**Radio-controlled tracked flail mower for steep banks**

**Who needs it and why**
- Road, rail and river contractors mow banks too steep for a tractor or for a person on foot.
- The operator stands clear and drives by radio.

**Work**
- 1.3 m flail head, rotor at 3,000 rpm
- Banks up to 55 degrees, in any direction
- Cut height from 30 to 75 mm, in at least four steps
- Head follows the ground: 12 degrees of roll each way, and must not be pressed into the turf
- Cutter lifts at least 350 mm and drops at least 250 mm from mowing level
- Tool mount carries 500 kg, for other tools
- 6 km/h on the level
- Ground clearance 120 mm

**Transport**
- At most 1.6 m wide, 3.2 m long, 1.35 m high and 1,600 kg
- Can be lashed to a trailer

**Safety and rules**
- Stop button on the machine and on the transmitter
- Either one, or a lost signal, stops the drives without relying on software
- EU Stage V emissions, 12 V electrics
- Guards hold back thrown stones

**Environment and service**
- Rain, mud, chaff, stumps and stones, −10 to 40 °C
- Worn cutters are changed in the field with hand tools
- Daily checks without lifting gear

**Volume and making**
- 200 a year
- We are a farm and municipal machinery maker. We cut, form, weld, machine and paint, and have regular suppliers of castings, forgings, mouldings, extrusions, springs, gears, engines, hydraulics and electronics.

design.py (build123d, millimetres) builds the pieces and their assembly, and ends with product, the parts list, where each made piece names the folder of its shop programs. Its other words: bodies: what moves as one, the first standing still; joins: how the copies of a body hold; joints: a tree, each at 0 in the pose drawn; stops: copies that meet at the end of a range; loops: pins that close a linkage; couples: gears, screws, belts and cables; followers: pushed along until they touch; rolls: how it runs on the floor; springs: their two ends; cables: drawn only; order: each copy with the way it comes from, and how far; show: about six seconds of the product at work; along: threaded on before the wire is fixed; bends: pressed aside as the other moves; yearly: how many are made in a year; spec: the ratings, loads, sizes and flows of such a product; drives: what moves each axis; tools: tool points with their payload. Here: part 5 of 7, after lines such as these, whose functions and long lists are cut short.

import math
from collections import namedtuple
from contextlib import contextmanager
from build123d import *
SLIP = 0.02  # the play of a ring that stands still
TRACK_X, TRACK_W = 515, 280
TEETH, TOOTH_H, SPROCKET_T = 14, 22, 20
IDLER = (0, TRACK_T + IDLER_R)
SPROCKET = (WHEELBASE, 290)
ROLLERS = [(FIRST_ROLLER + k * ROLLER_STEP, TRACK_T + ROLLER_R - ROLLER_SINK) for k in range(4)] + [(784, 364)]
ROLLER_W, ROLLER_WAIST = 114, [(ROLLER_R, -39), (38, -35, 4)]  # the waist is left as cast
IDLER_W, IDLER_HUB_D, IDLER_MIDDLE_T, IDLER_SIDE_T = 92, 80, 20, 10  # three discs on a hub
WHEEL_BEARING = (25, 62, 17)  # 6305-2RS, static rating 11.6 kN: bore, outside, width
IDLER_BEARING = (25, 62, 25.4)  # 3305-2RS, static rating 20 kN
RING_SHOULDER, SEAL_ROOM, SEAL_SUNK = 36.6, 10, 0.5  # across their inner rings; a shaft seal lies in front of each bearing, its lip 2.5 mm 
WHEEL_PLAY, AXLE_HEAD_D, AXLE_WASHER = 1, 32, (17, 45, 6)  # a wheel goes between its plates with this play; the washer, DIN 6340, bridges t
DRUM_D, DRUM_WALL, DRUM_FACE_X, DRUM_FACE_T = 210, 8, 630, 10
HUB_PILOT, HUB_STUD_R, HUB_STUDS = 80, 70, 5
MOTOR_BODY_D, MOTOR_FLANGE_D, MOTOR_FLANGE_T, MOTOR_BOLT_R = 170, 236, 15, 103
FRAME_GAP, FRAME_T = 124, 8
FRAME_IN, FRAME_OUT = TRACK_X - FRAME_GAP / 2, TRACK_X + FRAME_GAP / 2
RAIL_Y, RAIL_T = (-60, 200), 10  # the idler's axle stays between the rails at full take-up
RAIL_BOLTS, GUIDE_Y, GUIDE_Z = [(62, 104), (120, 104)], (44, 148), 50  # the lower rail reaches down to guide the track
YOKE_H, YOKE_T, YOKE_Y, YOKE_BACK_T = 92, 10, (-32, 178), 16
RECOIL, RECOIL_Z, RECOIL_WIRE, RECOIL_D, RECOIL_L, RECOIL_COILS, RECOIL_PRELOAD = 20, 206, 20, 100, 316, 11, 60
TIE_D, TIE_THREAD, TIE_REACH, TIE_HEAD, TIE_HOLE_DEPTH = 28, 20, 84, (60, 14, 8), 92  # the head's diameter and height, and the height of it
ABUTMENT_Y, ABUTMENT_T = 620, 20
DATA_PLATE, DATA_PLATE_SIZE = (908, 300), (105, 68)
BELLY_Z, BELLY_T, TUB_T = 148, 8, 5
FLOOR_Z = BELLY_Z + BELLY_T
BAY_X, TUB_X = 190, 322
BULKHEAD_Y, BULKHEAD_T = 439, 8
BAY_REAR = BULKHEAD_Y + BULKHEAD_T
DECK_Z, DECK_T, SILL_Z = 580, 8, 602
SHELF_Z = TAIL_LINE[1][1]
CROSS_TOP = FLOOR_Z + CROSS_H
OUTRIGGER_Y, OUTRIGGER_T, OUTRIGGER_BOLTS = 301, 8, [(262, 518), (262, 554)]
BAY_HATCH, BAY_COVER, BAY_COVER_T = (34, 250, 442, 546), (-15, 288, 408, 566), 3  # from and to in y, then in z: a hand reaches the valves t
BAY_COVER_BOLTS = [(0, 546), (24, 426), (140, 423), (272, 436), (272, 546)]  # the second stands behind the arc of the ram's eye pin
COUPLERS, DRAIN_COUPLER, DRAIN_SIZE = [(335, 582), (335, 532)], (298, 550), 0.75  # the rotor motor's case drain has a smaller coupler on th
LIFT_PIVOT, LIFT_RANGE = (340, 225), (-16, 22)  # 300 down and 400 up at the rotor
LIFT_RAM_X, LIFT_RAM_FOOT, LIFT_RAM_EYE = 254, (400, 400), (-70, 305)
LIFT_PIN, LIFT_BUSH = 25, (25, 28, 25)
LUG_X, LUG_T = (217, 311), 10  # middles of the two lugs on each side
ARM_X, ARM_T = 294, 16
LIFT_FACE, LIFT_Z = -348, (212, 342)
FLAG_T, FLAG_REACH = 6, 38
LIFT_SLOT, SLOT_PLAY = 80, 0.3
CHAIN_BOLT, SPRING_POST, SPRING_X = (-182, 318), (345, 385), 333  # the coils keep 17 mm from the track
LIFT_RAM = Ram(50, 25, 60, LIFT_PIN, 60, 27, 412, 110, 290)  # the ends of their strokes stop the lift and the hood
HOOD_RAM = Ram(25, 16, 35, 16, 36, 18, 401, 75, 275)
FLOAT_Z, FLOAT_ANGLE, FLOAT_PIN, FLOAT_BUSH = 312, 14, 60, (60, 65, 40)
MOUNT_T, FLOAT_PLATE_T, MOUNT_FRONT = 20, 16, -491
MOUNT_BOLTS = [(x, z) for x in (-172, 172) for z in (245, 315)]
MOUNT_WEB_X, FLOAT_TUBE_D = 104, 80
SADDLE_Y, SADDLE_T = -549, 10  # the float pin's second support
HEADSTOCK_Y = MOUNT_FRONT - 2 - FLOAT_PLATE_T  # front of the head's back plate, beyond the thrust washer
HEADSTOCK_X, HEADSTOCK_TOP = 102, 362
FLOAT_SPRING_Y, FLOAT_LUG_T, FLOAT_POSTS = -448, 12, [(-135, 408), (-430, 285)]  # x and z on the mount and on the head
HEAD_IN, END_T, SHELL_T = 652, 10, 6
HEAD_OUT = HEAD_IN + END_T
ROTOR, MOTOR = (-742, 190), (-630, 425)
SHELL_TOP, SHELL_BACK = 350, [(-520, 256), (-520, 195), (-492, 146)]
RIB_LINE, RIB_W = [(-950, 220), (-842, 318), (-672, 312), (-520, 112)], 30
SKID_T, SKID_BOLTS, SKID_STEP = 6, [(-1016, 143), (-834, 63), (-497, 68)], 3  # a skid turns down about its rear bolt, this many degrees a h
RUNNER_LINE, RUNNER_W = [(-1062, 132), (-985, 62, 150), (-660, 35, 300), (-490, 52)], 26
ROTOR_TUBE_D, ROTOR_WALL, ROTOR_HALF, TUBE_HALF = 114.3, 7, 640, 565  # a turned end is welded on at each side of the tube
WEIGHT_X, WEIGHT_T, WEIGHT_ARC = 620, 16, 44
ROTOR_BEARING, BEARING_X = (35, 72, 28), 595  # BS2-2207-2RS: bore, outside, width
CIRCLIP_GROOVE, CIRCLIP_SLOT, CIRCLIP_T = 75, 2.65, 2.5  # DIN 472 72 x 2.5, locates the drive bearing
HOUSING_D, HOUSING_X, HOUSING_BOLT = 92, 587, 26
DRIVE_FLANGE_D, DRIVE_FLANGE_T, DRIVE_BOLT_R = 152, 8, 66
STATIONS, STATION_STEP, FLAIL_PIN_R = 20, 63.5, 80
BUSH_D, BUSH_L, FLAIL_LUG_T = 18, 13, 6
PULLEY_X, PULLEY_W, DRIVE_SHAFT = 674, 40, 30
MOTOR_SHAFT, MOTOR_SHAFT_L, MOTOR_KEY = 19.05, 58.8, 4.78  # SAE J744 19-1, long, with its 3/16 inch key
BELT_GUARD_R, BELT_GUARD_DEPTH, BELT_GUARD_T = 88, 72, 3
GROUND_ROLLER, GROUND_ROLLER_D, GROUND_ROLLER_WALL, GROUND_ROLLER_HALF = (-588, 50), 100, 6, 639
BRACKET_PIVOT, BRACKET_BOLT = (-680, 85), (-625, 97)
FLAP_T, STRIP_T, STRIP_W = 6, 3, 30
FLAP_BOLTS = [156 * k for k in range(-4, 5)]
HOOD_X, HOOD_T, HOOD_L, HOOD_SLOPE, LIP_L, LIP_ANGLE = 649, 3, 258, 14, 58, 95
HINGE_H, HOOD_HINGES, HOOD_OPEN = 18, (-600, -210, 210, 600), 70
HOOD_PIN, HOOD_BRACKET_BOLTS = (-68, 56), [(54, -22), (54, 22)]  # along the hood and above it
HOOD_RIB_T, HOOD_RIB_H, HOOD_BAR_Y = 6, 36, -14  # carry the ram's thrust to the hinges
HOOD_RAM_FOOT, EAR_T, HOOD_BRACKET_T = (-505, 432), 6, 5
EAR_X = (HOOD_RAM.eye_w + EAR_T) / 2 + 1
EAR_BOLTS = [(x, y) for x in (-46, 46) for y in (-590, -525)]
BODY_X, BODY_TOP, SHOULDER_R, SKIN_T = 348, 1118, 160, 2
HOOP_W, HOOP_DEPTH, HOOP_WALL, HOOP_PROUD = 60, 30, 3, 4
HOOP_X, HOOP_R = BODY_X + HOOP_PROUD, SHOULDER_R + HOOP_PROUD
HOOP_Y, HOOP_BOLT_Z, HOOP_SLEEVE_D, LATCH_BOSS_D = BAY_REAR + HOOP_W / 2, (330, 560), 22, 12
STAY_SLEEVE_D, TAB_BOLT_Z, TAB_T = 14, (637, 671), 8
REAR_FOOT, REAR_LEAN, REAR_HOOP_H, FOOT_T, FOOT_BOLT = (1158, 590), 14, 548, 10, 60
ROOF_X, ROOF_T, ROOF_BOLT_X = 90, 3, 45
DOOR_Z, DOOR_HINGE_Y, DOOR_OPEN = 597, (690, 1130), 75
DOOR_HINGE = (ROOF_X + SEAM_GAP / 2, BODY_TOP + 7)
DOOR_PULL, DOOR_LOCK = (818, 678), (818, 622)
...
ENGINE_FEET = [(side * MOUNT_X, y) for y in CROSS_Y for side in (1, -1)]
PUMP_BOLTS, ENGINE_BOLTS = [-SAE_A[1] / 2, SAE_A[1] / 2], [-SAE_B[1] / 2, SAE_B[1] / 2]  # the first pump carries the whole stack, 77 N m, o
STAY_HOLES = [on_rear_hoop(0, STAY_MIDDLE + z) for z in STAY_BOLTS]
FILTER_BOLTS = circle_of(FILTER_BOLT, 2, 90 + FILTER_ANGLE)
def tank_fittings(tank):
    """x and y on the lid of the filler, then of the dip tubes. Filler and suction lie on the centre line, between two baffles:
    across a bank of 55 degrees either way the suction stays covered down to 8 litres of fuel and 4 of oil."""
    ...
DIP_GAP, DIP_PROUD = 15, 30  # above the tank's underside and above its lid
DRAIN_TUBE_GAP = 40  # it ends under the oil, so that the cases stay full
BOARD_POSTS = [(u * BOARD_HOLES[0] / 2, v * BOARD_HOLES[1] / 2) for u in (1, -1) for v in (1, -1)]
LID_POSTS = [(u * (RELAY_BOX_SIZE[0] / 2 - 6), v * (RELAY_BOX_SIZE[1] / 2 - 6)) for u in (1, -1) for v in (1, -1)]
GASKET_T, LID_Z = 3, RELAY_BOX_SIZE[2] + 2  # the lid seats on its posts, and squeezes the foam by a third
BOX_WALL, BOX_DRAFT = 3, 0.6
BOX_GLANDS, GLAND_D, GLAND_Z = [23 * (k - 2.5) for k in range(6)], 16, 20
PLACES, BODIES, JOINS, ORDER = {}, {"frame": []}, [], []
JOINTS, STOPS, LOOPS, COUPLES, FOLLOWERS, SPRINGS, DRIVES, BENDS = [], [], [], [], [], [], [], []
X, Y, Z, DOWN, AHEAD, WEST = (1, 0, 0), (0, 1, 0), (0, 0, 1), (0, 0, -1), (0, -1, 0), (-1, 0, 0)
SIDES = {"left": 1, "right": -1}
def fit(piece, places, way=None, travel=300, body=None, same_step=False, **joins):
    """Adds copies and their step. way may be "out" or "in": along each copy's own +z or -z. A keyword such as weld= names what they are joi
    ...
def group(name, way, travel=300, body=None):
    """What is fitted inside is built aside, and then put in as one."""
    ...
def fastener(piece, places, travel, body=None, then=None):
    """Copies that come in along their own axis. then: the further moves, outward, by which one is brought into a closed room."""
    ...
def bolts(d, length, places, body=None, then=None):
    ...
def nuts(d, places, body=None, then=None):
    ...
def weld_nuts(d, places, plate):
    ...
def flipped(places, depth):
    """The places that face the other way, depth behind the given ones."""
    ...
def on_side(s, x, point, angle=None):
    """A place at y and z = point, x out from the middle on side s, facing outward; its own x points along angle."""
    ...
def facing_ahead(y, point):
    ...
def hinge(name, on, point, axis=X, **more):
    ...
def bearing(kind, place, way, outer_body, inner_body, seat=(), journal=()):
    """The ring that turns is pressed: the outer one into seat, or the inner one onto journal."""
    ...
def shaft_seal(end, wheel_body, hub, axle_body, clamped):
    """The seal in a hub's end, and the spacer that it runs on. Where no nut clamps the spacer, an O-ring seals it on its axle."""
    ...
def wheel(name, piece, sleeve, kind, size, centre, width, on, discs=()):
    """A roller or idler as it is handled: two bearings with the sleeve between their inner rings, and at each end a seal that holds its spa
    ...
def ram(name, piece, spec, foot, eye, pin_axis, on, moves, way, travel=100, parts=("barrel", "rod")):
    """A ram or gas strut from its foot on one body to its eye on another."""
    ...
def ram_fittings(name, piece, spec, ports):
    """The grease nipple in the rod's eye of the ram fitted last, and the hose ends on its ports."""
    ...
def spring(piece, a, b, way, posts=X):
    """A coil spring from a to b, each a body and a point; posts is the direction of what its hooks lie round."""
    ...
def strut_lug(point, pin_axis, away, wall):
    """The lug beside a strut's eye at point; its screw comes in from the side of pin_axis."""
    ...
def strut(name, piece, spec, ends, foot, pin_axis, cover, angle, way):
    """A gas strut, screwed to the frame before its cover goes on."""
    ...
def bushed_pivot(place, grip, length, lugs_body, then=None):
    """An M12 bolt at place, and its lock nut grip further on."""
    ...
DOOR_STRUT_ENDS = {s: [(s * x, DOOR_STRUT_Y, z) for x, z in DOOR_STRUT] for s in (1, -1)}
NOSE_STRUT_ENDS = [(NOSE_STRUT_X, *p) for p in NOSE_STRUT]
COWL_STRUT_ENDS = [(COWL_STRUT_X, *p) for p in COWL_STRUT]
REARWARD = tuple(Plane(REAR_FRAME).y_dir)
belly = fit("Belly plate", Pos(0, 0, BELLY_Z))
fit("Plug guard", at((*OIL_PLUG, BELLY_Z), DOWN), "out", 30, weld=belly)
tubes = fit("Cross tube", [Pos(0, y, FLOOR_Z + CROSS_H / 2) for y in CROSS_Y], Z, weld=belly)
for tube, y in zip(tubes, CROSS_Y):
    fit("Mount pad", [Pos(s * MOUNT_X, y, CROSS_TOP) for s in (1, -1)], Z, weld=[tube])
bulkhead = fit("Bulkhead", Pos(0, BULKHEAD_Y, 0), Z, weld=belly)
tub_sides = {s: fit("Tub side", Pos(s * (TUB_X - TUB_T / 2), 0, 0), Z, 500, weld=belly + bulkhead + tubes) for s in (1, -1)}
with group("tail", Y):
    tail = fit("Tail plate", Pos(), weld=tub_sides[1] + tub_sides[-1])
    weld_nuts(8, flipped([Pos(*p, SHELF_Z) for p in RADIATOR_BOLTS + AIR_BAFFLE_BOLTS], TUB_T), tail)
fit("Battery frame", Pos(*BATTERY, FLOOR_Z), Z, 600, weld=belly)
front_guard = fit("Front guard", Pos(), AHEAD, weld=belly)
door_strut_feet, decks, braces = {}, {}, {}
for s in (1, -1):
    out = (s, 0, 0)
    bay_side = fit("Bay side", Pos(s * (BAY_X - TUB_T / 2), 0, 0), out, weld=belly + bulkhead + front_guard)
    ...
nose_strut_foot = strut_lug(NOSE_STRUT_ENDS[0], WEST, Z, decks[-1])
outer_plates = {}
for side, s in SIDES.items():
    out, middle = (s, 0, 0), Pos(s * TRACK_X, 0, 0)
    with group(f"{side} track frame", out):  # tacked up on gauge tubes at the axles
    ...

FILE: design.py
for side, s in SIDES.items():
    leg = Pos(s * TUB_X, 0, 0) * REAR_FRAME * SEAT_LEG_FRAME
    fit(f"{side.capitalize()} seat gusset", leg, (s, 0, 0), 100)
    bolts(8, 12, [on_side(s, TUB_X + GUSSET_T, p) for p in GUSSET_HOLES])
    through = leg * Pos(s * GUSSET_FLANGE_BOLT[0], GUSSET_FLANGE_BOLT[1], 6)
    bolts(8, 20, flipped([through], 6 + GUSSET_T))
    nuts(8, through)
    fit("Bay cover", Pos(s * (BAY_X + BAY_COVER_T / 2), 0, 0), [[s * 4, 0, 0], [0, 0, -100], [0, -500, 0]])
    bolts(6, 12, [on_side(s, BAY_X + BAY_COVER_T, p) for p in BAY_COVER_BOLTS])
fit("Hose grommet", [on_side(s, BAY_X - TUB_T / 2, BAY_HOSE_HOLE) for s in (1, -1)], "out", 30)
fit("Loom grommet", [facing_ahead(BULKHEAD_Y + BULKHEAD_T / 2, p) for p in LOOM_HOLES], "out", 30)
fit("Data plate", Pos(FRAME_OUT + FRAME_T, *DATA_PLATE), X)
fit("Grooved pin", [on_side(1, FRAME_OUT + FRAME_T + 1, p) for p in DATA_HOLES], "out", 20, press=outer_plates[1])

# ---------------------------------------------------------------- 2. lift
with group("lift frame", AHEAD, 900, "lift"):
    lift_plate = fit("Lift front plate", Pos(0, LIFT_FACE, 0))
    beam = fit("Lift beam", Pos(), Y, weld=lift_plate)
    arms, bosses = {}, {}
    for s in (1, -1):
        arms[s] = fit("Lift arm", Pos(s * ARM_X, 0, 0), Y, weld=lift_plate + beam)
        fit("Lift cheek", Pos(s * LUG_X[0], 0, 0), Y, weld=lift_plate + beam)
        bosses[s] = fit("Lift boss", on_side(s, BOSS_X[0], LIFT_PIVOT), "out", 100, weld=arms[s])
    for s in (1, -1):
        fit("Lift bush", on_side(s, BOSS_X[0], LIFT_PIVOT), "in", 40, press=bosses[s])
        fit("Lift bush", on_side(s, BOSS_X[1] - LIFT_BUSH[2], LIFT_PIVOT), "out", 40, press=bosses[s])
hinge("lift", "frame", (0, *LIFT_PIVOT), (-1, 0, 0), range=list(LIFT_RANGE))


def flag_pin(name, s, point, face, angle):
    with group(name, (s, 0, 0), 116):
        pin = fit("Lift pin", on_side(s, LUG_X[0] - LUG_T / 2 - 2, point))
        fit("Pin flag", on_side(s, face, point, angle), "out", 30, weld=pin)
    bolts(8, 16, on_side(s, face + FLAG_T, polar(FLAG_REACH, angle, point)))


lift_rams = {}
for side, s in SIDES.items():
    lug_face, arm_face, slider = LUG_X[1] + LUG_T / 2, ARM_X + ARM_T / 2, f"{side} lift float"
    JOINTS.append({"name": slider, "type": "turn-slide", "on": "lift", "moves": slider, "at": [s * LIFT_RAM_X, *LIFT_RAM_EYE], "axis": [0, *polar(1, SLOT_ANGLE)], "about": list(X), "range": [0, LIFT_SLOT], "holds_by": "load"})
    flag_pin(f"{side} pivot pin", s, LIFT_PIVOT, lug_face, 0)
    lift_rams[s] = ram(f"{side} lift ram", "Lift ram", LIFT_RAM, (s * LIFT_RAM_X, *LIFT_RAM_FOOT), (s * LIFT_RAM_X, *LIFT_RAM_EYE), X, "frame", slider, [[0, -130, 0], [0, 0, 110], [0, -900, 0]])
    ram_fittings(f"{side} lift ram", "Lift ram", LIFT_RAM, LIFT_HOSE_ENDS)
    fit("Ram spacer", on_side(s, LIFT_RAM_X + LIFT_RAM.eye_w / 2 + 0.5, LIFT_RAM_FOOT), Z, 90)
    flag_pin(f"{side} ram foot pin", s, LIFT_RAM_FOOT, lug_face, -90)
    eye_pin = fit("Ram eye pin", on_side(s, EYE_PIN_X, LIFT_RAM_EYE, 90), "out", 116, slider)
    fit("Eye pin washer", flipped([on_side(s, EYE_WASHER_X, LIFT_RAM_EYE)], 0), [[-s * 15, 0, 0], [0, 0, 120], [0, -400, 0]], body=slider)
    fit("Cross pin", Pos(s * CROSS_PIN_X, *LIFT_RAM_EYE), [[0, 0, 120], [0, -400, 0]], body=slider, press=eye_pin)
    STOPS += [{"joint": f"{slider}.slide", "at": end, "between": arms[s] + eye_pin} for end in (0, LIFT_SLOT)]
    FOLLOWERS.append({"joint": f"{slider}.slide", "between": eye_pin + arms[s], "pushed": True})  # the slot's end takes the pin along
    fit("Chain spacer", on_side(s, arm_face, CHAIN_BOLT), "out", 60, "lift")
    fit("Chain", at((s * SPRING_X, *CHAIN_START), (0, *polar(-1, SPRING_ANGLE)), (0, *polar(1, SPRING_ANGLE + 90))), (s, 0, 0), 60, "lift")
    bolts(10, 50, on_side(s, SPRING_X + CHAIN_D / 2, CHAIN_BOLT), "lift")
    spring("Lift spring", ("lift", (s * SPRING_X, *LIFT_HOOKS[0])), ("frame", (s * SPRING_X, *LIFT_HOOKS[1])), (s, 0, 0))
# Two rams of 50/25 pull 28 kN each at 190 bar, on a lever of 136 mm at the lowest and 160 mm as drawn.
DRIVES.append({"joint": "lift", "by": lift_rams[1], "rated": 7600, "peak": 8900, "speed": 22, "brake": True})

# ---------------------------------------------------------------- 3. undercarriage
sprockets, tracks = {}, {}
for side, s in SIDES.items():
    out, x, yoke = (s, 0, 0), s * TRACK_X, f"{side} idler yoke"
    fit("Lower rail", [Pos(x + d * (FRAME_GAP - RAIL_T) / 2, 0, 0) for d in (1, -1)], DOWN, 100)
    bolts(10, 20, [on_side(s, FRAME_OUT + FRAME_T, p) for p in RAIL_BOLTS] + flipped([on_side(s, FRAME_IN - FRAME_T, p) for p in RAIL_BOLTS], 0))
    with group(yoke, AHEAD, 700, yoke):
        back = fit("Yoke back", Pos(x, YOKE_Y[1], 0))
        for d in (1, -1):
            fit("Yoke leg", Pos(x + d * (YOKE_IN + YOKE_T / 2), *IDLER), (d, 0, 0), weld=back)
        spring("Recoil spring", (yoke, (x, SPRING_SEAT, RECOIL_Z)), ("frame", (x, SPRING_SEAT + RECOIL_L, RECOIL_Z)), Y)
        tensioner = fit("Tensioner", at((x, ABUTMENT_Y, RECOIL_Z), AHEAD, out), Y, body="frame")
        tie_seat = facing_ahead(YOKE_Y[1], (x, RECOIL_Z)) * Rot(0, 0, 45)
        tie = fastener("Tie rod", tie_seat, YOKE_BACK_T + RECOIL + TIE_REACH + 2, "frame")
        bolts(6, 45, tie_seat * Pos(*TIE_LOCK_HOLES[0], TIE_HEAD[1]), "frame")
        with group(f"{side} idler", AHEAD):
            discs = [("Idler middle disc", 0), *[("Idler side disc", d * ((IDLER_W - IDLER_SIDE_T) / 2 - 2)) for d in (1, -1)]]
            idler = wheel(f"{side} idler", "Idler hub", "Idler sleeve", "Idler", IDLER_BEARING, (x, *IDLER), IDLER_W, yoke, discs)
        fit("Idler axle", at((x - FRAME_GAP / 2 + 1, *IDLER), X), out, 130)
        fit("Set screw M5x16", [facing_ahead(IDLER[0] - (IDLER_BEARING[0] - SLIP) / 2 - 16, (x + d * (YOKE_IN + YOKE_T / 2), IDLER[1])) for d in (1, -1)], "out", 20)
    nuts(16, at((x, ABUTMENT_Y + ABUTMENT_T, RECOIL_Z), Y))
    JOINTS.insert(0, {"name": yoke, "type": "slide", "on": "frame", "moves": yoke, "at": [x, *IDLER], "axis": list(Y), "range": [0, RECOIL]})
    STOPS += [{"joint": yoke, "at": 0, "between": back + tie}, {"joint": yoke, "at": RECOIL, "between": back + tensioner}]
    fit("Access cover", Pos(s * (FRAME_OUT + FRAME_T + 1.5), 0, 0), out)
    bolts(8, 12, [on_side(s, FRAME_OUT + FRAME_T + 3, p) for p in ACCESS_BOLTS])
    drive = f"{side} sprocket"
    motor = fit("Wheel motor case", on_side(s, FRAME_IN, SPROCKET, 90), out, 400) + fit("Wheel motor hub", on_side(s, FRAME_IN, SPROCKET, 180), body=drive, same_step=True)
    for p in circle_of(MOTOR_BOLT_R, 6, 90, SPROCKET):
        bolts(12, 25, *flipped([on_side(s, FRAME_IN - FRAME_T, p)], 0), then=[(0, 0, math.copysign(160, p[1] - SPROCKET[1]))])
    with group(drive, out, 200, drive):
        sprockets[s] = fit("Sprocket ring", on_side(s, TRACK_X - SPROCKET_T / 2, SPROCKET, TOOTH_ANGLE))
        drum = fit("Sprocket drum", on_side(s, TRACK_X + SPROCKET_T / 2, SPROCKET), out, weld=sprockets[s])
        fit("Sprocket face", on_side(s, DRUM_FACE_X, SPROCKET, 180), out, weld=drum)
    nuts(12, [on_side(s, DRUM_FACE_X + DRUM_FACE_T, p) for p in circle_of(HUB_STUD_R, HUB_STUDS, 180, SPROCKET)], drive)
    hinge(drive, "frame", (x, *SPROCKET))
    wheels = {f"{side} idler": idler}
    for k, centre in enumerate(ROLLERS):
        name, way = f"{side} roller {k + 1}", DOWN if k < 4 else Z
        with group(name, way, 200):
            wheels[name] = wheel(name, "Track roller", "Roller sleeve", "Wheel", WHEEL_BEARING, (x + s * WHEEL_PLAY / 2, *centre), ROLLER_W, "frame")
        fastener("Roller axle", *flipped([on_side(s, FRAME_IN + WHEEL_PLAY, centre)], 0), 170 + 130 * (way == Z), then=[(0, 0, 800)] * (way == Z))
        fit("Axle washer", on_side(s, FRAME_OUT + FRAME_T, centre), "out", 40)
        nuts(16, on_side(s, FRAME_OUT + FRAME_T + AXLE_WASHER[2], centre))
    tracks[s] = fit("Track", Pos(x, 0, 0), "wound")  # an endless band, levered round the wheels with the grease let out
    COUPLES += [{"follows": name, "drive": drive, "between": [copy, sprockets[s][0]], "belt": tracks[s][0]} for name, copy in wheels.items()]
    # 332 cm3 at 250 bar, 300 at the relief; 7 km/h in second speed.
    DRIVES.append({"joint": drive, "by": motor, "rated": 1320, "peak": 1585, "speed": 700, "brake": True})

# ---------------------------------------------------------------- 4. engine, hydraulics and electrics


def tank(name, spec, way):
    base, lid = Pos(0, spec.y, spec.z), Pos(0, spec.y, spec.z + spec.high)
    filler, *dips = tank_fittings(spec)
    with group(f"{name.lower()} tank", way, 900):
        body = fit(f"{name} tank body", base)
        fit(f"{name} baffle", [base * Pos(x, 0, 0) for x in (-BAFFLE_X, BAFFLE_X)], Z, weld=body)
        fit("Tank boss", base * Pos(*TANK_DRAIN, TANK_T - TANK_BOSS_L), DOWN, 20, weld=body)
        top = fit(f"{name} tank lid", base, Z, weld=body)
        fit("Filler neck", lid * Pos(*filler), Z, weld=top)
        fit("Tank boss", lid * Pos(*SENDER, -TANK_T), Z, 20, weld=top)
        tubes = fit(f"{name} dip tube", [base * Pos(*p, DIP_GAP) for p in dips], Z, weld=top)
        if spec == OIL_TANK:
            fit("Case drain tube", [base * Pos(*p, DRAIN_TUBE_GAP) for p in CASE_DRAINS], Z, weld=top)
            fit("Filter pad", lid * Pos(*FILTER), Z, weld=top)
            fit("Oil filter", lid * Pos(*FILTER, FILTER_PAD_T), Z, 200)
            bolts(8, 16, [lid * Pos(*FILTER) * Pos(*p, FILTER_PAD_T + 8) for p in FILTER_BOLTS])
        else:
            for valve, p, tube in zip(("Fuel cock", "Fuel check valve"), dips, tubes):
                fit(valve, lid * Pos(*p, DIP_PROUD), Z, 30, crimp=[tube])  # by the olive of its compression end
        fit("Level sender", lid * Pos(*SENDER, TANK_BOSS_L - TANK_T), Z, SENDER_L + 10)
        fit("Drain plug", flipped([base * Pos(*TANK_DRAIN, TANK_T)], TANK_BOSS_L), "out", 15)
        fit("Filler cap", lid * Pos(*filler, NECK_H), Z, 40)
    bolts(8, 12, [Pos(*p, spec.z + TANK_T) for p in tank_bolts(spec)])


tank("Oil", OIL_TANK, [[0, 0, 14], [0, 50, 0], [0, 0, 900]])
fit("Main valve", Pos(*VALVES[0], FLOOR_Z), Z, 900)
fit("Brake valve", Pos(*VALVES[1], FLOOR_Z), Z, 900)
fit("Return manifold", Pos(*MANIFOLD, FLOOR_Z), Z, 900)
bolts(8, 16, [Pos(*p, FLOOR_Z + 8) for p in VALVE_BOLTS + MANIFOLD_BOLTS])
fit("Loom clip", [facing_ahead(BULKHEAD_Y, p) for p in LOOM_CLIPS], AHEAD, 100)
bolts(6, 12, [facing_ahead(BULKHEAD_Y - 2, p) for p in CLIP_SCREWS])
fit("Engine mount", [Pos(*p, CROSS_TOP + MOUNT_PAD_T) for p in ENGINE_FEET], Z, 900)
bolts(10, 16, [Pos(*p, CROSS_TOP + MOUNT_PAD_T + MOUNT_FLANGE_T) for foot in ENGINE_FEET for p in pair(foot, MOUNT_BOLT)])
fit("Engine", Pos(), Z, 900)
fit("Cooling fan", at((0, FAN_Y - 25, FAN_Z), Y), same_step=True)
for x, y in ENGINE_FEET:
    bolts(12, 25, Pos(x, y, ENGINE_FOOT_Z + ENGINE_FOOT_T), then=[(0.4 * x, 0, 0), (0, 0, 800)])
for k, pump in enumerate(("Rotor pump", "Track pump", "Track pump", "Gear pump")):
    face = PUMP_FACE - k * PUMP_L
    fit(pump, facing_ahead(face, (0, CRANK_Z)) * Rot(0, 0, 180 * (k == 1)), [[0, -36 if k else -150, 0], [0, 0, 800]])  # the left track's pump has its ports to the left
    d, length, flange, across = (10, 30, 12, PUMP_BOLTS) if k else (12, 35, SAE_B_T, ENGINE_BOLTS)
    for x in across:
        bolts(d, length, facing_ahead(face - flange, (x, CRANK_Z)), then=[(math.copysign(105, x) - x, 0, 0), (0, 0, 800)])
tank("Fuel", FUEL_TANK, Z)
fit("Fuel filter", Pos(TUB_X - TUB_T, *PREFILTER), Z, 600)
bolts(6, 12, flipped([on_side(1, TUB_X - TUB_T, p) for p in pair(PREFILTER, PREFILTER_BOLT)], PREFILTER_FOOT))
fit("Main fuse", at((MAIN_FUSE[0], BAY_REAR, MAIN_FUSE[1]), Y, WEST), [[0, 40, 0], [400, 0, 0]])
bolts(6, 12, [at((x, BAY_REAR + 5, z), Y) for x, z in pair(MAIN_FUSE, 28)])
fit("Air filter", Pos(), Z)

bolts(8, 16, [Pos(*p, ENGINE_TOP + 5) for p in AIR_FILTER_BOLTS])
with group("air baffle", Y, 400):
    air_baffle = fit("Air baffle", Pos())
    fit("Radiator stay", [REAR_FRAME * Pos(s * (AIR_BAFFLE_X + STAY_T / 2), 0, STAY_MIDDLE) for s in (1, -1)], AHEAD, 100, weld=air_baffle)
    fit("Radiator seal", Pos(0, AIR_BAFFLE_Y, 0), Y, 40, glue=air_baffle)
    fit("Hoop seal", Pos(), Z, 150, clamp=air_baffle)
    fit("Cooler hose grommet", [facing_ahead(AIR_BAFFLE_Y - AIR_BAFFLE_T / 2, p) for p in pair((0, COOLER_HOSE[1]), COOLER_HOSE[0])], "in", 20)
bolts(8, 20, [Pos(*p, SHELF_Z + AIR_BAFFLE_T) for p in AIR_BAFFLE_BOLTS])
fit("Radiator buffer", [Pos(*p, SHELF_Z) for p in RADIATOR_BOLTS], Z, 40)
with group("radiator", Y):
    fit("Radiator", Pos())
    fit("Radiator buffer", [facing_ahead(RADIATOR_Y[0], p) for p in AIR_BAFFLE_BUFFERS], "out", 40)
for x, z in AIR_BAFFLE_BUFFERS:
    bolts(8, 12, facing_ahead(AIR_BAFFLE_Y - AIR_BAFFLE_T, (x, z)), then=[(math.copysign(45, x), 0, 0), (0, 0, 600)])
bolts(8, 12, [Pos(*p, RADIATOR_Z + 5) for p in RADIATOR_BOLTS])
fit("Oil cooler", Pos(), Y)
bolts(8, 16, [at((x, RADIATOR_Y[1] + 4, z), Y) for x, z in COOLER_BOLTS])
box = facing_ahead(BULKHEAD_Y, RELAY_BOX)
with group("relay box", Z):
    fit("Relay box", box)
    fit("Box grommet", [box * at((u, (BOX_WALL - RELAY_BOX_SIZE[1]) / 2, GLAND_Z), AHEAD) for u in BOX_GLANDS], "out", 20)
    fit("Relay board", box * Pos(0, 0, BOARD_Z), "out", 60)
    fit("Board screw", [box * Pos(*p, BOARD_Z + BOARD_SIZE[2]) for p in BOARD_POSTS], "out", 60)
    with group("relay box lid", AHEAD, 60):
        lid = fit("Relay box lid", box * Pos(0, 0, LID_Z))
        fit("Relay box gasket", box * Pos(0, 0, LID_Z), "in", 20, glue=lid)
    fit("Board screw", [box * Pos(*p, LID_Z + BOX_WALL) for p in LID_POSTS], "out", 30)
bolts(6, 12, [facing_ahead(BULKHEAD_Y - BOX_WALL, p) for p in pair(RELAY_BOX, RELAY_BOX_BOLT)])
for unit, points, reach in (("Isolator", [ISOLATOR], 28), ("Tilt sensor", [TILT_SENSOR], 28), ("Horn", [HORN], 28), ("Controller", CONTROLLERS, CONTROLLER_BOLT), ("Receiver", [RECEIVER], RECEIVER_BOLT)):
    fit(unit, [facing_ahead(BULKHEAD_Y, p) for p in points], WEST if points[0] in (TILT_SENSOR, HORN) else AHEAD, 700)
    bolts(6, 12, [facing_ahead(BULKHEAD_Y - 5, p) for centre in points for p in pair(centre, reach)])
for s in (1, -1):
    face = OUTRIGGER_Y - OUTRIGGER_T / 2 - 4
    fit("Coupler plate", Pos(0, face + 2, 0) * Rot(0, 0, 90 - 90 * s), (s, 0, 0), 150)
    bolts(8, 12, [facing_ahead(face, (s * x, z)) for x, z in OUTRIGGER_BOLTS])
    seats = [facing_ahead(face, (s * x, z)) for x, z in COUPLERS]
    fit("Quick coupler", seats, "out", 60)
    fit("Coupler nut", flipped(seats, 4), "out", 45)
drain_seat = facing_ahead(face, (-DRAIN_COUPLER[0], DRAIN_COUPLER[1]))
fit("Drain coupler", drain_seat, "out", 45)
fastener("Drain coupler nut", *flipped([drain_seat], 4), 50, then=[(-400, 0, 0)])

# ---------------------------------------------------------------- 5. hoops and covers
with group("front hoop", Z, 1000):
    front_hoop = fit("Front hoop", Pos(0, HOOP_Y, 0))
    fit("Hoop sleeve", [on_side(s, HOOP_X - HOOP_DEPTH, (HOOP_Y, z)) for s in (1, -1) for z in HOOP_BOLT_Z], "out", 40, weld=front_hoop)
    fit("Stay sleeve", [on_side(s, HOOP_X - HOOP_DEPTH, (HOOP_Y, z)) for s in (1, -1) for z in TAB_BOLT_Z], "out", 40, weld=front_hoop)
    fit("Latch boss", [on_side(s, HOOP_X - HOOP_DEPTH, NOSE_LATCH) for s in (1, -1)], "out", 40, weld=front_hoop)
    fit("Roof ledge", Pos(0, LEDGE_Y[0], BODY_TOP - ROOF_T), Y, weld=front_hoop)
for s in (1, -1):
    for z in HOOP_BOLT_Z:
        bolts(12, 50, on_side(s, HOOP_X, (HOOP_Y, z)))
        nuts(12, *flipped([on_side(s, HOOP_X, (HOOP_Y, z))], HOOP_DEPTH + TUB_T), then=[(0, 0, 660 - z), (0, 100, 0), (s * 400, 0, 0)])
    bolts(8, 40, [on_side(s, HOOP_X, (HOOP_Y, z)) for z in TAB_BOLT_Z])
with group("rear hoop", tuple(Plane(REAR_FRAME).z_dir), 700):
    rear_hoop = fit("Rear hoop", REAR_FRAME)
    fit("Hoop foot", [REAR_FRAME * Pos(s * (TUB_X + 23), 0, 0) for s in (1, -1)], "in", weld=rear_hoop)
    fit("Roof ledge", Pos(0, LEDGE_Y[1], BODY_TOP - ROOF_T) * Rot(0, 0, 180), AHEAD, weld=rear_hoop)
    fit("Hoop hinge lug", [Pos(s * COWL_HINGE_X, 0, 0) for s in (1, -1)], Z, weld=rear_hoop)
    fit("Latch boss", [on_side(s, HOOP_X - HOOP_DEPTH, REAR_LATCH[0]) for s in (1, -1)], "out", 40, weld=rear_hoop)
    fit("Stay sleeve", [on_side(s, HOOP_X - HOOP_DEPTH, p) for s in (1, -1) for p in STAY_HOLES], "out", 40, weld=rear_hoop)
    cowl_strut_foot = strut_lug(COWL_STRUT_ENDS[0], X, REARWARD, rear_hoop)
for s in (1, -1):
    for y in (-FOOT_BOLT, FOOT_BOLT):
        bolts(12, 30, REAR_FRAME * Pos(s * (TUB_X + 23), y, FOOT_T))
        nuts(12, *flipped([REAR_FRAME * Pos(s * (TUB_X + 23), y, 0)], 6), then=[(s * 400, 0, 0)])
    bolts(8, 40, [on_side(s, HOOP_X, p) for p in STAY_HOLES])

with group("roof", Z):
    roof = fit("Roof", Pos(0, 0, BODY_TOP))
    weld_nuts(6, flipped([Pos(s * x, y, BODY_TOP) for s in (1, -1) for x, y in hinge_screws(-1)], ROOF_T), roof)
    weld_nuts(8, flipped([Pos(*p, BODY_TOP) for p in EXHAUST_COWL_BOLTS[2:]], ROOF_T), roof)
    fit("Roof mesh", Pos(0, 0, BODY_TOP - ROOF_T - 1), DOWN, glue=roof)
fit("Exhaust stack", Pos(*EXHAUST, EXHAUST_Z), Z, 200, clamp=["Engine-1"])
fit("Exhaust cowl", Pos(0, EXHAUST[1], BODY_TOP), Z, 100)
bolts(8, 12, [Pos(*p, BODY_TOP + EXHAUST_COWL_T) for p in EXHAUST_COWL_BOLTS] + [Pos(*p, BODY_TOP) for p in ROOF_BOLTS[2:]])
THROUGH_DOOR = [[0, 0, SILL_Z - FLOOR_Z + 4], [500, 0, 0]]  # the battery is changed this way, past the engine
fit("Battery", Pos(*BATTERY, FLOOR_Z), THROUGH_DOOR)
fit("Battery bar", Pos(*BATTERY, FLOOR_Z + BATTERY_SIZE[2]), THROUGH_DOOR)
fit("Bolt M8x200", [Pos(*p, FLOOR_Z + BATTERY_SIZE[2] + 5) for p in BATTERY_BOLTS], [[0, 0, SILL_Z - FLOOR_Z + 10], THROUGH_DOOR[1]])

for side, s in SIDES.items():
    door, lock = f"{side} door", f"{side} door lock"
    on_roof, on_door = [[Pos(s * x, y, BODY_TOP + 4) for x, y in hinge_screws(way)] for way in (-1, 1)]
    strut(f"{side} door strut", "Door strut", DOOR_GAS, DOOR_STRUT_ENDS[s], door_strut_feet[s], Y, door, DOOR_OPEN, Z)
    with group(door, [[0, 0, 50], [s * 400, 0, 0]], body=door):
        skin = fit(f"{side.capitalize()} door", Pos())
        fit("Door rail", Pos(s * (DOOR_RAIL_X + DOOR_RAIL_T / 2), 0, BODY_TOP - SKIN_T), DOWN, 50, weld=skin)
        door_strut_eye = strut_lug(DOOR_STRUT_ENDS[s][1], Y, DOWN, skin)
        fit("Door mesh", at((s * (BODY_X - SKIN_T - 0.5) - 0.5, 0, 0), X, Y), (-s, 0, 0), 50, glue=skin)
        fit("Door pull", on_side(s, BODY_X, DOOR_PULL), "out", 40, snap=skin)
        fit("Door lock body", on_side(s, BODY_X, DOOR_LOCK), "out", 60)
        fit("Door lock plug", on_side(s, BODY_X, DOOR_LOCK), body=lock, same_step=True)
        fit("Door lock nut", flipped([on_side(s, BODY_X, DOOR_LOCK)], SKIN_T), "out", 50)
        fit("Door lock tongue", on_side(s, BODY_X, DOOR_LOCK), "in", 15, lock)
        for y in DOOR_HINGE_Y:
            pin = Pos(s * DOOR_HINGE[0], y, DOOR_HINGE[1]) * Rot(0, 0, 90 - 90 * s)
            fit("Hinge roof leaf", pin * Rot(0, 0, 180), Z, body="frame")
            fit("Hinge door leaf", pin, same_step=True)
        fit("Button screw M6x16", on_door, "out", 20)
        nuts(6, flipped(on_door, 4 + SKIN_T))
    fit("Button screw M6x16", on_roof, "out", 18)
    fastener("Strut screw", door_strut_eye, 26, door, [(0, 0, -50), (LOOM_HOLES[0][0] - s * DOOR_STRUT_X, 0, 0), (0, 0, LOOM_HOLES[0][1] - DOOR_STRUT[1][1] + 50), (0, -1200, 0)])
    hinge(door, "frame", (s * DOOR_HINGE[0], 0, DOOR_HINGE[1]), (0, -s, 0), range=[0, DOOR_OPEN], after={lock: 90})
    hinge(lock, door, (s * BODY_X, *DOOR_LOCK), range=[0, 90])


def keepers(point, angle):
    seats = [on_side(s, BODY_X, point, angle) for s in (1, -1)]
    copies = fit("Latch keeper", seats, "out", 30)
    nuts(6, flipped(seats, SKIN_T))
    return copies


def bump_stops(cover, skin, seats, rests):
    """Rubber stops on lugs inside a cover, and what they rest on when it is shut."""
    for seat, rest in zip(seats, rests):
        fit("Bump lug", seat, tuple(-Plane(seat).x_dir), 30, weld=skin)
        STOPS.append({"joint": cover, "at": 0, "between": fit("Bump stop", seat, "out", 15) + rest})


def latches(point, angle, held):
    seats = [on_side(s, HOOP_X, point, angle) for s in (1, -1)]
    BENDS.extend(map(list, zip(fit("Latch", seats, "out", 40), held)))
    bolts(6, 20, [seat * Pos(0, 0, 12) for seat in seats])


strut("cowl strut", "Cowl strut", COWL_GAS, COWL_STRUT_ENDS, cowl_strut_foot, X, "cowl", COWL_OPEN, (0, 1, 0.3))
with group("cowl", [[0, 100, 0], [-14, 0, 0], [0, 500, 0]], body="cowl"):
    cowl = fit("Cowl", Pos())
    cowl_back = fit("Cowl back", REAR_FRAME * Pos(0, COWL_L, 0), REARWARD, weld=cowl)
    fit("Cowl hinge lug", [Pos(s * (COWL_HINGE_X + 4 + BUSH_L / 2), 0, 0) for s in (1, -1)], Z, weld=cowl)
    cowl_strut_eye = strut_lug(COWL_STRUT_ENDS[1], X, tuple(-Vector(REARWARD)), cowl_back)
    fit("Cowl back mesh", REAR_FRAME * facing_ahead(COWL_L, (0, 0)), "out", 20, glue=cowl_back)
    for s in (1, -1):
        fit("Cowl side mesh", at((s * (BODY_X - SKIN_T - 0.5) - 0.5, 0, 0), X, Y), (-s, 0, 0), 20, glue=cowl)
        vent_middle = Pos(0, sum(COWL_TOP_VENT[:2]) / 2, 0)
        fit("Cowl top mesh", vent_middle * Rot(0, 0, 90 - 90 * s) * vent_middle.inverse(), (-s, 0, -1), 20, glue=cowl)
        fit("Pivot bush", on_side(s, COWL_HINGE_X + 4, COWL_HINGE), "out", 30, "frame")
    bump_stops("cowl", cowl, [REAR_FRAME * at((s * (BODY_X - SKIN_T - BUMP_REACH), HOOP_W / 2 + BUMP_H, COWL_BUMP_H), AHEAD, (s, 0, 0)) for s in (1, -1)], [rear_hoop] * 2)
    held = keepers(COWL_KEEPER, REAR_LATCH[1])
fit("Cowl hinge bar", at((4 - COWL_HINGE_X, *COWL_HINGE), X), Z, 100)
bolts(12, 40, [on_side(s, COWL_HINGE_X + 4 + BUSH_L, COWL_HINGE) for s in (1, -1)])
hinge("cowl", "frame", (0, *COWL_HINGE), range=[0, COWL_OPEN])
fastener("Strut screw", cowl_strut_eye, 28, "cowl", [(0, -120, -500)])
latches(*REAR_LATCH, held)


def by_hose_hole(s, point):
    return [(0, 0, BAY_HOSE_HOLE[1] - point[1]), (0, BAY_HOSE_HOLE[0] - point[0], 0), (s * 600, 0, 0)]


strut("nose strut", "Nose strut", NOSE_GAS, NOSE_STRUT_ENDS, nose_strut_foot, X, "nose", NOSE_OPEN, AHEAD)
with group("nose", Z, 700, "nose"):
    band = fit("Nose band", Pos())
    ledge = fit("Nose ledge", Pos(0, 0, BAND_Z[0]), Y, 700, weld=band)
    collar = fit("Collar", Pos(), DOWN, weld=ledge)
    fit("Nose hinge lug", [Pos(s * NOSE_LUG_X, *NOSE_HINGE) for s in (1, -1)], DOWN, weld=collar)
    x, y = polar(SKIN_T + BUMP_REACH, COLLAR_SIDE + 90, (collar_x(NOSE_BUMP_Y), NOSE_BUMP_Y))
    across = polar(1, COLLAR_SIDE - 90)
    bump_stops("nose", collar, [at((s * x, y, DECK_Z + BUMP_H), DOWN, (s * across[0], across[1], 0)) for s in (1, -1)], decks.values())
    nose_strut_eye = strut_lug(NOSE_STRUT_ENDS[1], X, DOWN, ledge)
    bonnet = fit("Bonnet", Pos(), Z, weld=band)  # TIG, dressed flush
    fit("Display pocket", Pos(), (-1, 0, 0), 80, glue=band)
    fascia = fit("Fascia", Pos(), AHEAD, glue=band)
    fit("Left light", Pos(), (1, -1, 0), 60, glue=fascia)
    fit("Right light", Pos(), (-1, -1, 0), 60, glue=fascia)
    fit("Display", on_side(1, POCKET_X, DISPLAY), "out", 80)
    fit("Display glass", on_side(1, POCKET_X, DISPLAY), same_step=True)
    fit("Display nut", flipped([on_side(1, POCKET_X, DISPLAY)], 3), "out", 40)
    fit("Emergency stop button body", on_bonnet(STOP_Y), "out", 70)
    fit("Emergency stop button head", on_bonnet(STOP_Y), same_step=True)
    fit("Emergency stop button nut", on_bonnet(STOP_Y), "in", 60)
    fit("Emergency stop button contacts", on_bonnet(STOP_Y), "in", 60)
    fit("Aerial", on_bonnet(AERIAL_Y), "out", 40)
    fit("Aerial nut", flipped([on_bonnet(AERIAL_Y)], SKIN_T), "out", 30)
    held = keepers(NOSE_KEEPER, NOSE_LATCH_ANGLE)
for s in (1, -1):
    fit("Pivot bush", on_side(s, BAY_X, NOSE_HINGE), "out", 30)
    bushed_pivot(on_side(s, BAY_X + BUSH_L, NOSE_HINGE), BUSH_L + TUB_T, 35, "frame", by_hose_hole(s, NOSE_HINGE))
hinge("nose", "frame", (0, *NOSE_HINGE), range=[0, NOSE_OPEN])
fastener("Strut screw", nose_strut_eye, 50, "nose", by_hose_hole(-1, NOSE_STRUT[1]))
latches(NOSE_LATCH, NOSE_LATCH_ANGLE, held)

# ---------------------------------------------------------------- 6. tool mount
with group("tool mount", AHEAD, body="lift"):
    mount_back = fit("Mount back plate", Pos(0, LIFT_FACE, 0))
    float_tube = fit("Float tube", at((0, MOUNT_FRONT, FLOAT_Z), Y), AHEAD, weld=mount_back)
    webs = fit("Mount web", [Pos(s * MOUNT_WEB_X, 0, 0) for s in (1, -1)], AHEAD, weld=mount_back)
    mount_front = fit("Mount front plate", Pos(0, MOUNT_FRONT, 0), AHEAD, weld=webs + float_tube)
    fit("Float post", at((FLOAT_POSTS[0][0], MOUNT_FRONT + FLOAT_PLATE_T, FLOAT_POSTS[0][1]), Y), "out", 20, weld=mount_front)
    for y in (MOUNT_BACK - FLOAT_BUSH[2], MOUNT_FRONT):
        fit("Float bush", at((0, y, FLOAT_Z), Y), AHEAD, 150, press=float_tube)
bolts(16, 40, [facing_ahead(MOUNT_BACK, p) for p in MOUNT_BOLTS], "lift")

# ---------------------------------------------------------------- 7. the flail head is built aside
hinge("float", "lift", (0, MOUNT_FRONT, FLOAT_Z), Y, range=[-FLOAT_ANGLE, FLOAT_ANGLE], holds_by="load", after={"lift": 20})
hinge("rotor", "float", (0, *ROTOR))
hinge("rotor motor", "float", (0, *MOTOR))
hinge("ground roller", "float", (0, *GROUND_ROLLER))
hinge("hood", "float", (0, *on_hood(0, HINGE_H)), (-1, 0, 0), range=[0, HOOD_OPEN])


def flap_on(piece, frame, length, through):
    fit(piece, frame, "out", 40)
    fit("Flap strip", frame * Pos(0, 0, FLAP_T), "out", 40)
    seats = [frame * Pos(x, FLAP_BOLT_Y, FLAP_T + STRIP_T) for x in FLAP_BOLTS]
    bolts(8, length, seats)
    nuts(8, flipped(seats, FLAP_T + STRIP_T + through))

with group("flail head", AHEAD, 400, "float"):
    shell = fit("Shell", Pos())
    left_end = fit("Left end plate", Pos(HEAD_IN, 0, 0), X, weld=shell)
    right_end = fit("Right end plate", Pos(-HEAD_IN, 0, 0), (-1, 0, 0), weld=shell)
    fit("End rib", Pos(HEAD_OUT + RIB_W, 0, 0), X, weld=left_end)
    fit("Bearing guard", on_side(1, HEAD_OUT, ROTOR), X, weld=left_end)
    arch = fit("Tower arch", Pos(-HEAD_IN, 0, 0), X, 100, weld=right_end)
    fit("Tower gusset", at((-HEAD_IN, MOTOR[0] - 90, MOTOR[1] + 45), (0, *polar(1, 139)), (0, *polar(1, 229))), X, 100, weld=right_end)
    fit("Belt guard post", on_side(-1, HEAD_OUT, BELT_MIDDLE), "out", weld=right_end)
    webs = fit("Headstock web", [Pos(s * (HEADSTOCK_X - 3), 0, 0) for s in (1, -1)], (0, 1, 1), weld=shell)
    with group("headstock plate", Y):
        headstock = fit("Headstock plate", Pos(0, HEADSTOCK_Y, 0), weld=webs)
        float_pin = fit("Float pin", at((0, HEADSTOCK_Y, FLOAT_Z), Y), AHEAD, weld=headstock)
    fit("Headstock saddle", Pos(0, SADDLE_Y, 0), Z, weld=webs + float_pin)
    fit("Headstock wing", Pos(0, 0, SHELL_TOP), Z, weld=shell + webs[1:])
    with group("headstock top", Z):
        top = fit("Headstock top", Pos(), weld=webs + headstock)
        weld_nuts(10, flipped([Pos(*p, HEADSTOCK_TOP) for p in EAR_BOLTS], 0), top)
    spring_lug = fit("Float spring lug", Pos(0, SHELL_BACK[0][0], 0), Y, weld=shell)
    fit("Shell hinge lug", [HOOD_FRAME * Pos(x + d * (BUSH_L + FLAIL_LUG_T) / 2, 0, 0) for x in HOOD_HINGES for d in (1, -1)], "out", 60, weld=shell)
    fit("Head post", at((FLOAT_POSTS[1][0], SHELL_BACK[0][0] + FLOAT_LUG_T, FLOAT_POSTS[1][1]), Y), "out", 20, weld=spring_lug)

    # Tube, ends and lugs are welded first. Both ends are then bored in line, and take the finished stubs by a press fit, as the rotor is too long for the lathe
    # It is spun on its journals, and the three weights at each end are ground down until it runs within grade G 6.3
    with group("rotor", DOWN, 400, "rotor"):
        rotor_tube = fit("Rotor tube", at((-TUBE_HALF, *ROTOR), X))
        rotor_ends = {s: fit("Rotor end", on_side(s, TUBE_HALF, ROTOR), "out", 40, weld=rotor_tube) for s in (1, -1)}
        for x, angle in FLAIL_STATIONS:
            under = rotor_tube if abs(x) < TUBE_HALF else rotor_ends[math.copysign(1, x)]
            fit("Flail lug", [on_side(1, x + d * (BUSH_L + FLAIL_LUG_T) / 2, ROTOR, angle) for d in (1, -1)], (0, *polar(1, angle)), 60, weld=under)
        for s, (_, station) in ((1, FLAIL_STATIONS[-1]), (-1, FLAIL_STATIONS[0])):
            for angle in (station + 60, station + 180, station + 300):
                fit("Balance weight", on_side(s, WEIGHT_X, ROTOR, angle), (0, *polar(1, angle)), 30, weld=rotor_ends[s])
        idle_stub = fit("Idle stub", on_side(1, BEARING_X, ROTOR), "out", 120, press=rotor_ends[1])
        drive_stub = fit("Drive stub", on_side(-1, BEARING_X, ROTOR, BELT_ANGLE), "out", 120, press=rotor_ends[-1])
        for k, (x, angle) in enumerate(FLAIL_STATIONS):
            pin = polar(FLAIL_PIN_R, angle, ROTOR)
            with group(f"flail pair {k + 1}", (0, *polar(1, angle)), 80):
                fit("Pivot bush", on_side(1, x - BUSH_L / 2, pin))
                for d, name in ((1, f"flail {2 * k + 1}"), (-1, f"flail {2 * k + 2}")):
                    fit("Flail", on_side(d, d * x + 0.15, pin, angle) * FLAIL_EYE.inverse(), (d, 0, 0), 30, name)
                    hinge(name, "rotor", (x, *pin), slack=True)
            s = -1 if x > 0 else 1  # each bolt draws out toward the rotor's middle, away from the end plates
            bushed_pivot(on_side(s, s * x + BUSH_L / 2 + FLAIL_LUG_T, pin), BUSH_L + 2 * FLAIL_LUG_T, 45, "rotor")
        bearing("Rotor", on_side(1, BEARING_X, ROTOR), "out", "float", "rotor", journal=idle_stub)
        fit("Idle housing", on_side(1, HOUSING_X, ROTOR), "out", 80, "float")
    bolts(10, 25, [on_side(1, HEAD_OUT, p) for p in HOUSING_BOLTS])
    fit("Grease nipple", on_side(1, HEAD_IN, ROTOR), "out", 40)
    with group("drive bearing", (-1, 0, 0), 130):
        housing = fit("Drive housing", on_side(-1, HOUSING_X, ROTOR, BELT_ANGLE))
        bearing("Rotor", on_side(-1, BEARING_X, ROTOR), "in", "float", "rotor", journal=drive_stub)
        fit("Circlip", on_side(-1, BEARING_X - CIRCLIP_T, ROTOR), "in", 20, snap=housing)
    bolts(8, 20, [on_side(-1, HEAD_OUT + DRIVE_FLANGE_T, p) for p in DRIVE_BOLTS])
    fit("Slot filler", Pos(-HEAD_IN, 0, 0), DOWN, 120)
    bolts(8, 20, [on_side(-1, HEAD_OUT + DRIVE_FLANGE_T, p) for p in FILLER_BOLTS])
    fit("Pulley spacer", on_side(-1, BEARING_X + ROTOR_BEARING[2], ROTOR), "out", 100, "rotor")
    fit("Key", at((1 - PULLEY_X - PULLEY_W / 2, *polar(DRIVE_SHAFT / 2 - KEY_DEPTH, BELT_ANGLE, ROTOR)), (0, *polar(1, BELT_ANGLE)), X), "out", 15, "rotor")
    rotor_pulley = fit("Pulley", on_side(-1, PULLEY_X, ROTOR, BELT_ANGLE), "out", 60, "rotor")
    fit("Pulley washer", on_side(-1, PULLEY_END, ROTOR), "out", 20, "rotor")
    bolts(10, 25, on_side(-1, PULLEY_END + 5, ROTOR), "rotor")
    motor_seat = on_side(1, -HEAD_IN, MOTOR, BELT_ANGLE + 90)
    rotor_motor = fit("Rotor motor case", motor_seat, X, 120) + fit("Rotor motor shaft", motor_seat * Rot(0, 0, -90), body="rotor motor", same_step=True)
    bolts(10, 35, [on_side(-1, HEAD_OUT, p) for p in MOTOR_BOLTS])
    fastener("Nut M10", [on_side(1, 12 - HEAD_IN, p) for p in MOTOR_BOLTS], 170)
    elbows = [motor_seat * Pos(*p, MOTOR_L) * Rot(0, 0, ELBOW_ANGLE - BELT_ANGLE - 90) for p in MOTOR_PORTS]
    fit("Hose elbow", elbows, "out", 20)
    hub = on_side(-1, PULLEY_X, MOTOR, BELT_ANGLE)
    motor_pulley = fit("Motor pulley", hub, "out", 60, "rotor motor")
    fit("Set screw M5x16", [hub * at((*polar((MOTOR_SHAFT - SLIP) / 2 + 16, a), -HUB_L / 2), (*polar(1, a), 0)) for a in HUB_SCREWS], "out", 17, "rotor motor")
    belt = fit("Belt", on_side(-1, PULLEY_X + PULLEY_W / 2, ROTOR, BELT_ANGLE), "wound")  # endless: hung on the motor's pulley, slid onto the rotor's with the motor let down, then tensioned
    with group("belt guard", (-1, 0, 0)):
        face = fit("Belt guard face", on_side(-1, HEAD_OUT + BELT_GUARD_DEPTH, BELT_MIDDLE, BELT_ANGLE))
        rim = fit("Belt guard rim", on_side(-1, HEAD_OUT, MOTOR, BELT_ANGLE), X, weld=face)
        fit("Belt guard rim", on_side(-1, HEAD_OUT, ROTOR, BELT_ANGLE + 180), X, weld=face + rim)
    bolts(10, 20, on_side(-1, HEAD_OUT + BELT_GUARD_DEPTH + BELT_GUARD_T, BELT_MIDDLE))

    with group("ground roller", DOWN, 200):
        roller_tube = fit("Ground roller tube", at((8 - GROUND_ROLLER_HALF, *GROUND_ROLLER), X), body="ground roller")
        plugs = {s: fit("Ground roller plug", on_side(s, GROUND_ROLLER_HALF, GROUND_ROLLER), "out", 60, "ground roller", weld=roller_tube) for s in (1, -1)}
        for side, s in SIDES.items():
            bearing("Wheel", on_side(s, ROLLER_HUB_X - SEAL_ROOM - WHEEL_BEARING[2], GROUND_ROLLER), "out", "ground roller", "float", plugs[s])
            shaft_seal(on_side(s, ROLLER_HUB_X, GROUND_ROLLER), "ground roller", plugs[s], "float", clamped=False)
            with group(f"{side} roller bracket", (s, 0, 0), 50):
                bracket = fit("Roller bracket", Pos(s * (HEAD_IN - BRACKET_T / 2), 0, 0))
                fit("Ground roller stub", on_side(s, BRACKET_IN, GROUND_ROLLER), "in", 30, weld=bracket)
    for side, s in SIDES.items():
        bolts(10, 20, [on_side(s, HEAD_OUT, p) for p in (BRACKET_PIVOT, BRACKET_BOLT)])
        with group(f"{side} skid", (s, 0, 0)):
            skid = fit("Skid plate", Pos(s * (HEAD_OUT + SKID_T / 2), 0, 0))
            fit("Skid runner", Pos(s * (HEAD_OUT + RUNNER_W / 2), 0, 0), (s, 0, 0), weld=skid)
        bolts(10, 16, [on_side(s, HEAD_OUT + SKID_T, p) for p in SKID_BOLTS])
    fit("Head data plate", Pos(0, *HEADSTOCK_LINE[1]) * Rot(bearing_of(*HEADSTOCK_LINE[:0:-1]), 0, 0) * Pos(48, -28, 6), "out", 20, glue=top)
    flap_on("Rear flap", REAR_FLAP_FRAME, 25, SHELL_T)

    with group("hood", tuple(-Plane(HOOD_FRAME).y_dir + Vector(0, 0, 0.4)), 400, "hood"):
        hood = fit("Hood", HOOD_FRAME)
        fit("Hood cheek", [HOOD_FRAME * Pos(s * (HOOD_X - CHEEK_T / 2), 0, 0) for s in (1, -1)], tuple(Plane(HOOD_FRAME).y_dir), weld=hood)
        bar = fit("Hood bar", HOOD_FRAME * Pos(0, HOOD_BAR_Y, 0), "in", 60, weld=hood)
        fit("Hood rib", [HOOD_FRAME * Pos(s * EAR_X, 0, 0) for s in (1, -1)], "in", 60, weld=hood + bar)
        fit("Hood hinge lug", [HOOD_FRAME * Pos(x, 0, 0) for x in HOOD_HINGES], "out", 60, weld=hood)
        fit("Pivot bush", [on_side(1, x - BUSH_L / 2, on_hood(0, HINGE_H)) for x in HOOD_HINGES], X, 30, "float")
        with group("hood bracket", tuple(Plane(HOOD_FRAME).z_dir), 60):
            base = fit("Hood bracket", HOOD_FRAME * Pos(0, HOOD_PIN[0], 0))
            fit("Hood ear", [HOOD_FRAME * Pos(s * EAR_X, HOOD_PIN[0], 0) for s in (1, -1)], "out", 60, weld=base)
        seats = [HOOD_FRAME * Pos(*p, HOOD_BRACKET_T) for p in HOOD_BOLTS]
        bolts(8, 20, seats)
        nuts(8, flipped(seats, HOOD_BRACKET_T + HOOD_T))
        flap_on("Front flap", HOOD_FRAME * LIP_FRAME, 20, HOOD_T)
    for x in HOOD_HINGES:
        s = -1 if x > 0 else 1
        bushed_pivot(on_side(s, s * x + BUSH_L / 2 + FLAIL_LUG_T, on_hood(0, HINGE_H)), BUSH_L + 2 * FLAIL_LUG_T, 45, "float")
    with group("ram ears", Z):
        base = fit("Ram ear base", Pos(0, 0, EAR_Z))
        fit("Ram ear", [Pos(s * EAR_X, 0, 0) for s in (1, -1)], Z, weld=base)
    bolts(10, 25, [Pos(*p, EAR_Z + 6) for p in EAR_BOLTS])
    eyes = [(HOOD_RAM_FOOT, "float"), (on_hood(*HOOD_PIN), "hood")]
    with group("hood ram", Z, 100):
        hood_ram = ram("hood ram", "Hood ram", HOOD_RAM, (0, *HOOD_RAM_FOOT), (0, *on_hood(*HOOD_PIN)), X, "float", "hood", None)
        ram_fittings("hood ram", "Hood ram", HOOD_RAM, HOOD_HOSE_ENDS)
        for point, body in eyes:
            fit("Hood ram sleeve", on_side(1, EAR_T / 2 - EAR_X, point), X, 50, body)
    for point, body in eyes:
        bolts(12, 65, on_side(-1, EAR_X + EAR_T / 2, point), body)
        nuts(12, on_side(1, EAR_X + EAR_T / 2, point), body)
    fit("Thrust washer", at((0, MOUNT_FRONT - 2, FLOAT_Z), Y), Y, 160, "lift")
slot_pins = [fit("Slot pin", facing_ahead(HEADSTOCK_Y - 0.5, (x, z)), [[0, -21, 0], [x, 0, 0], [0, 0, 400]], body="lift")[0] for x, z in SLOT_PINS]
bolts(20, 45, [at((x, MOUNT_FRONT + FLOAT_PLATE_T, z), Y) for x, z in SLOT_PINS], "lift")
spring("Float spring", *[(body, (x, FLOAT_SPRING_Y, z)) for body, (x, z) in zip(("lift", "float"), FLOAT_HOOKS)], Z, Y)
STOPS += [{"joint": "float", "at": s * FLOAT_ANGLE, "between": headstock + slot_pins[:1]} for s in (1, -1)]
COUPLES.append({"follows": "rotor motor", "drive": "rotor", "between": motor_pulley + rotor_pulley, "belt": belt[0]})
# The rotor: 18 cm3 at 280 bar, 300 at the relief, through a belt of 1 : 1.
DRIVES += [{"joint": "rotor", "by": rotor_motor, "rated": 80, "peak": 86, "speed": 18000}, {"joint": "hood", "by": hood_ram, "rated": 175, "peak": 175, "speed": 60, "brake": True}]


# ================================================================ hoses and looms
# Most hoses end at their ports without fittings, and where they run in a sleeve only the sleeve is drawn
CABLES = []
HOSE, CONDUIT, RED_LEAD = "black rubber", "#2a2a2c plastic", "red plastic"


def cable(d, finish, leaves, *way, arrives):
    """way: its points, on the frame until a body's name comes between them."""
    body, stops = "frame", []
    for item in way:
        if isinstance(item, str):
            body = item
        else:
            stops.append((body, Vector(item)))
    chords = [(b - a).normalized() for (_, a), (_, b) in zip(stops, stops[1:])]
    headings = [Vector(leaves), *(a + b for a, b in zip(chords, chords[1:])), Vector(arrives)]
    CABLES.append({"d": d, "finish": finish, "through": [[body, [round(v, 1) for v in point], [round(v, 3) for v in heading.normalized()]] for (body, point), heading in zip(stops, headings)]})


def spot(copy, *point):
    """Where a point of a piece lies on one of its copies."""
    piece, number = copy.rsplit("-", 1)
    return (PLACES[piece][int(number) - 1] * Pos(*point)).position


def heading(copy, *way):
    return spot(copy, *way) - spot(copy, 0, 0, 0)


def valve_port(valve, k):
    return spot(f"{valve} valve-1", 28, VALVE_PORTS[k], VALVE_SIZE[2] + 20)


def ram_port(copy, spec, k, ferrule=True):
    return spot(copy, *ram_mouth(spec, k, HOSE_END[3] * ferrule))
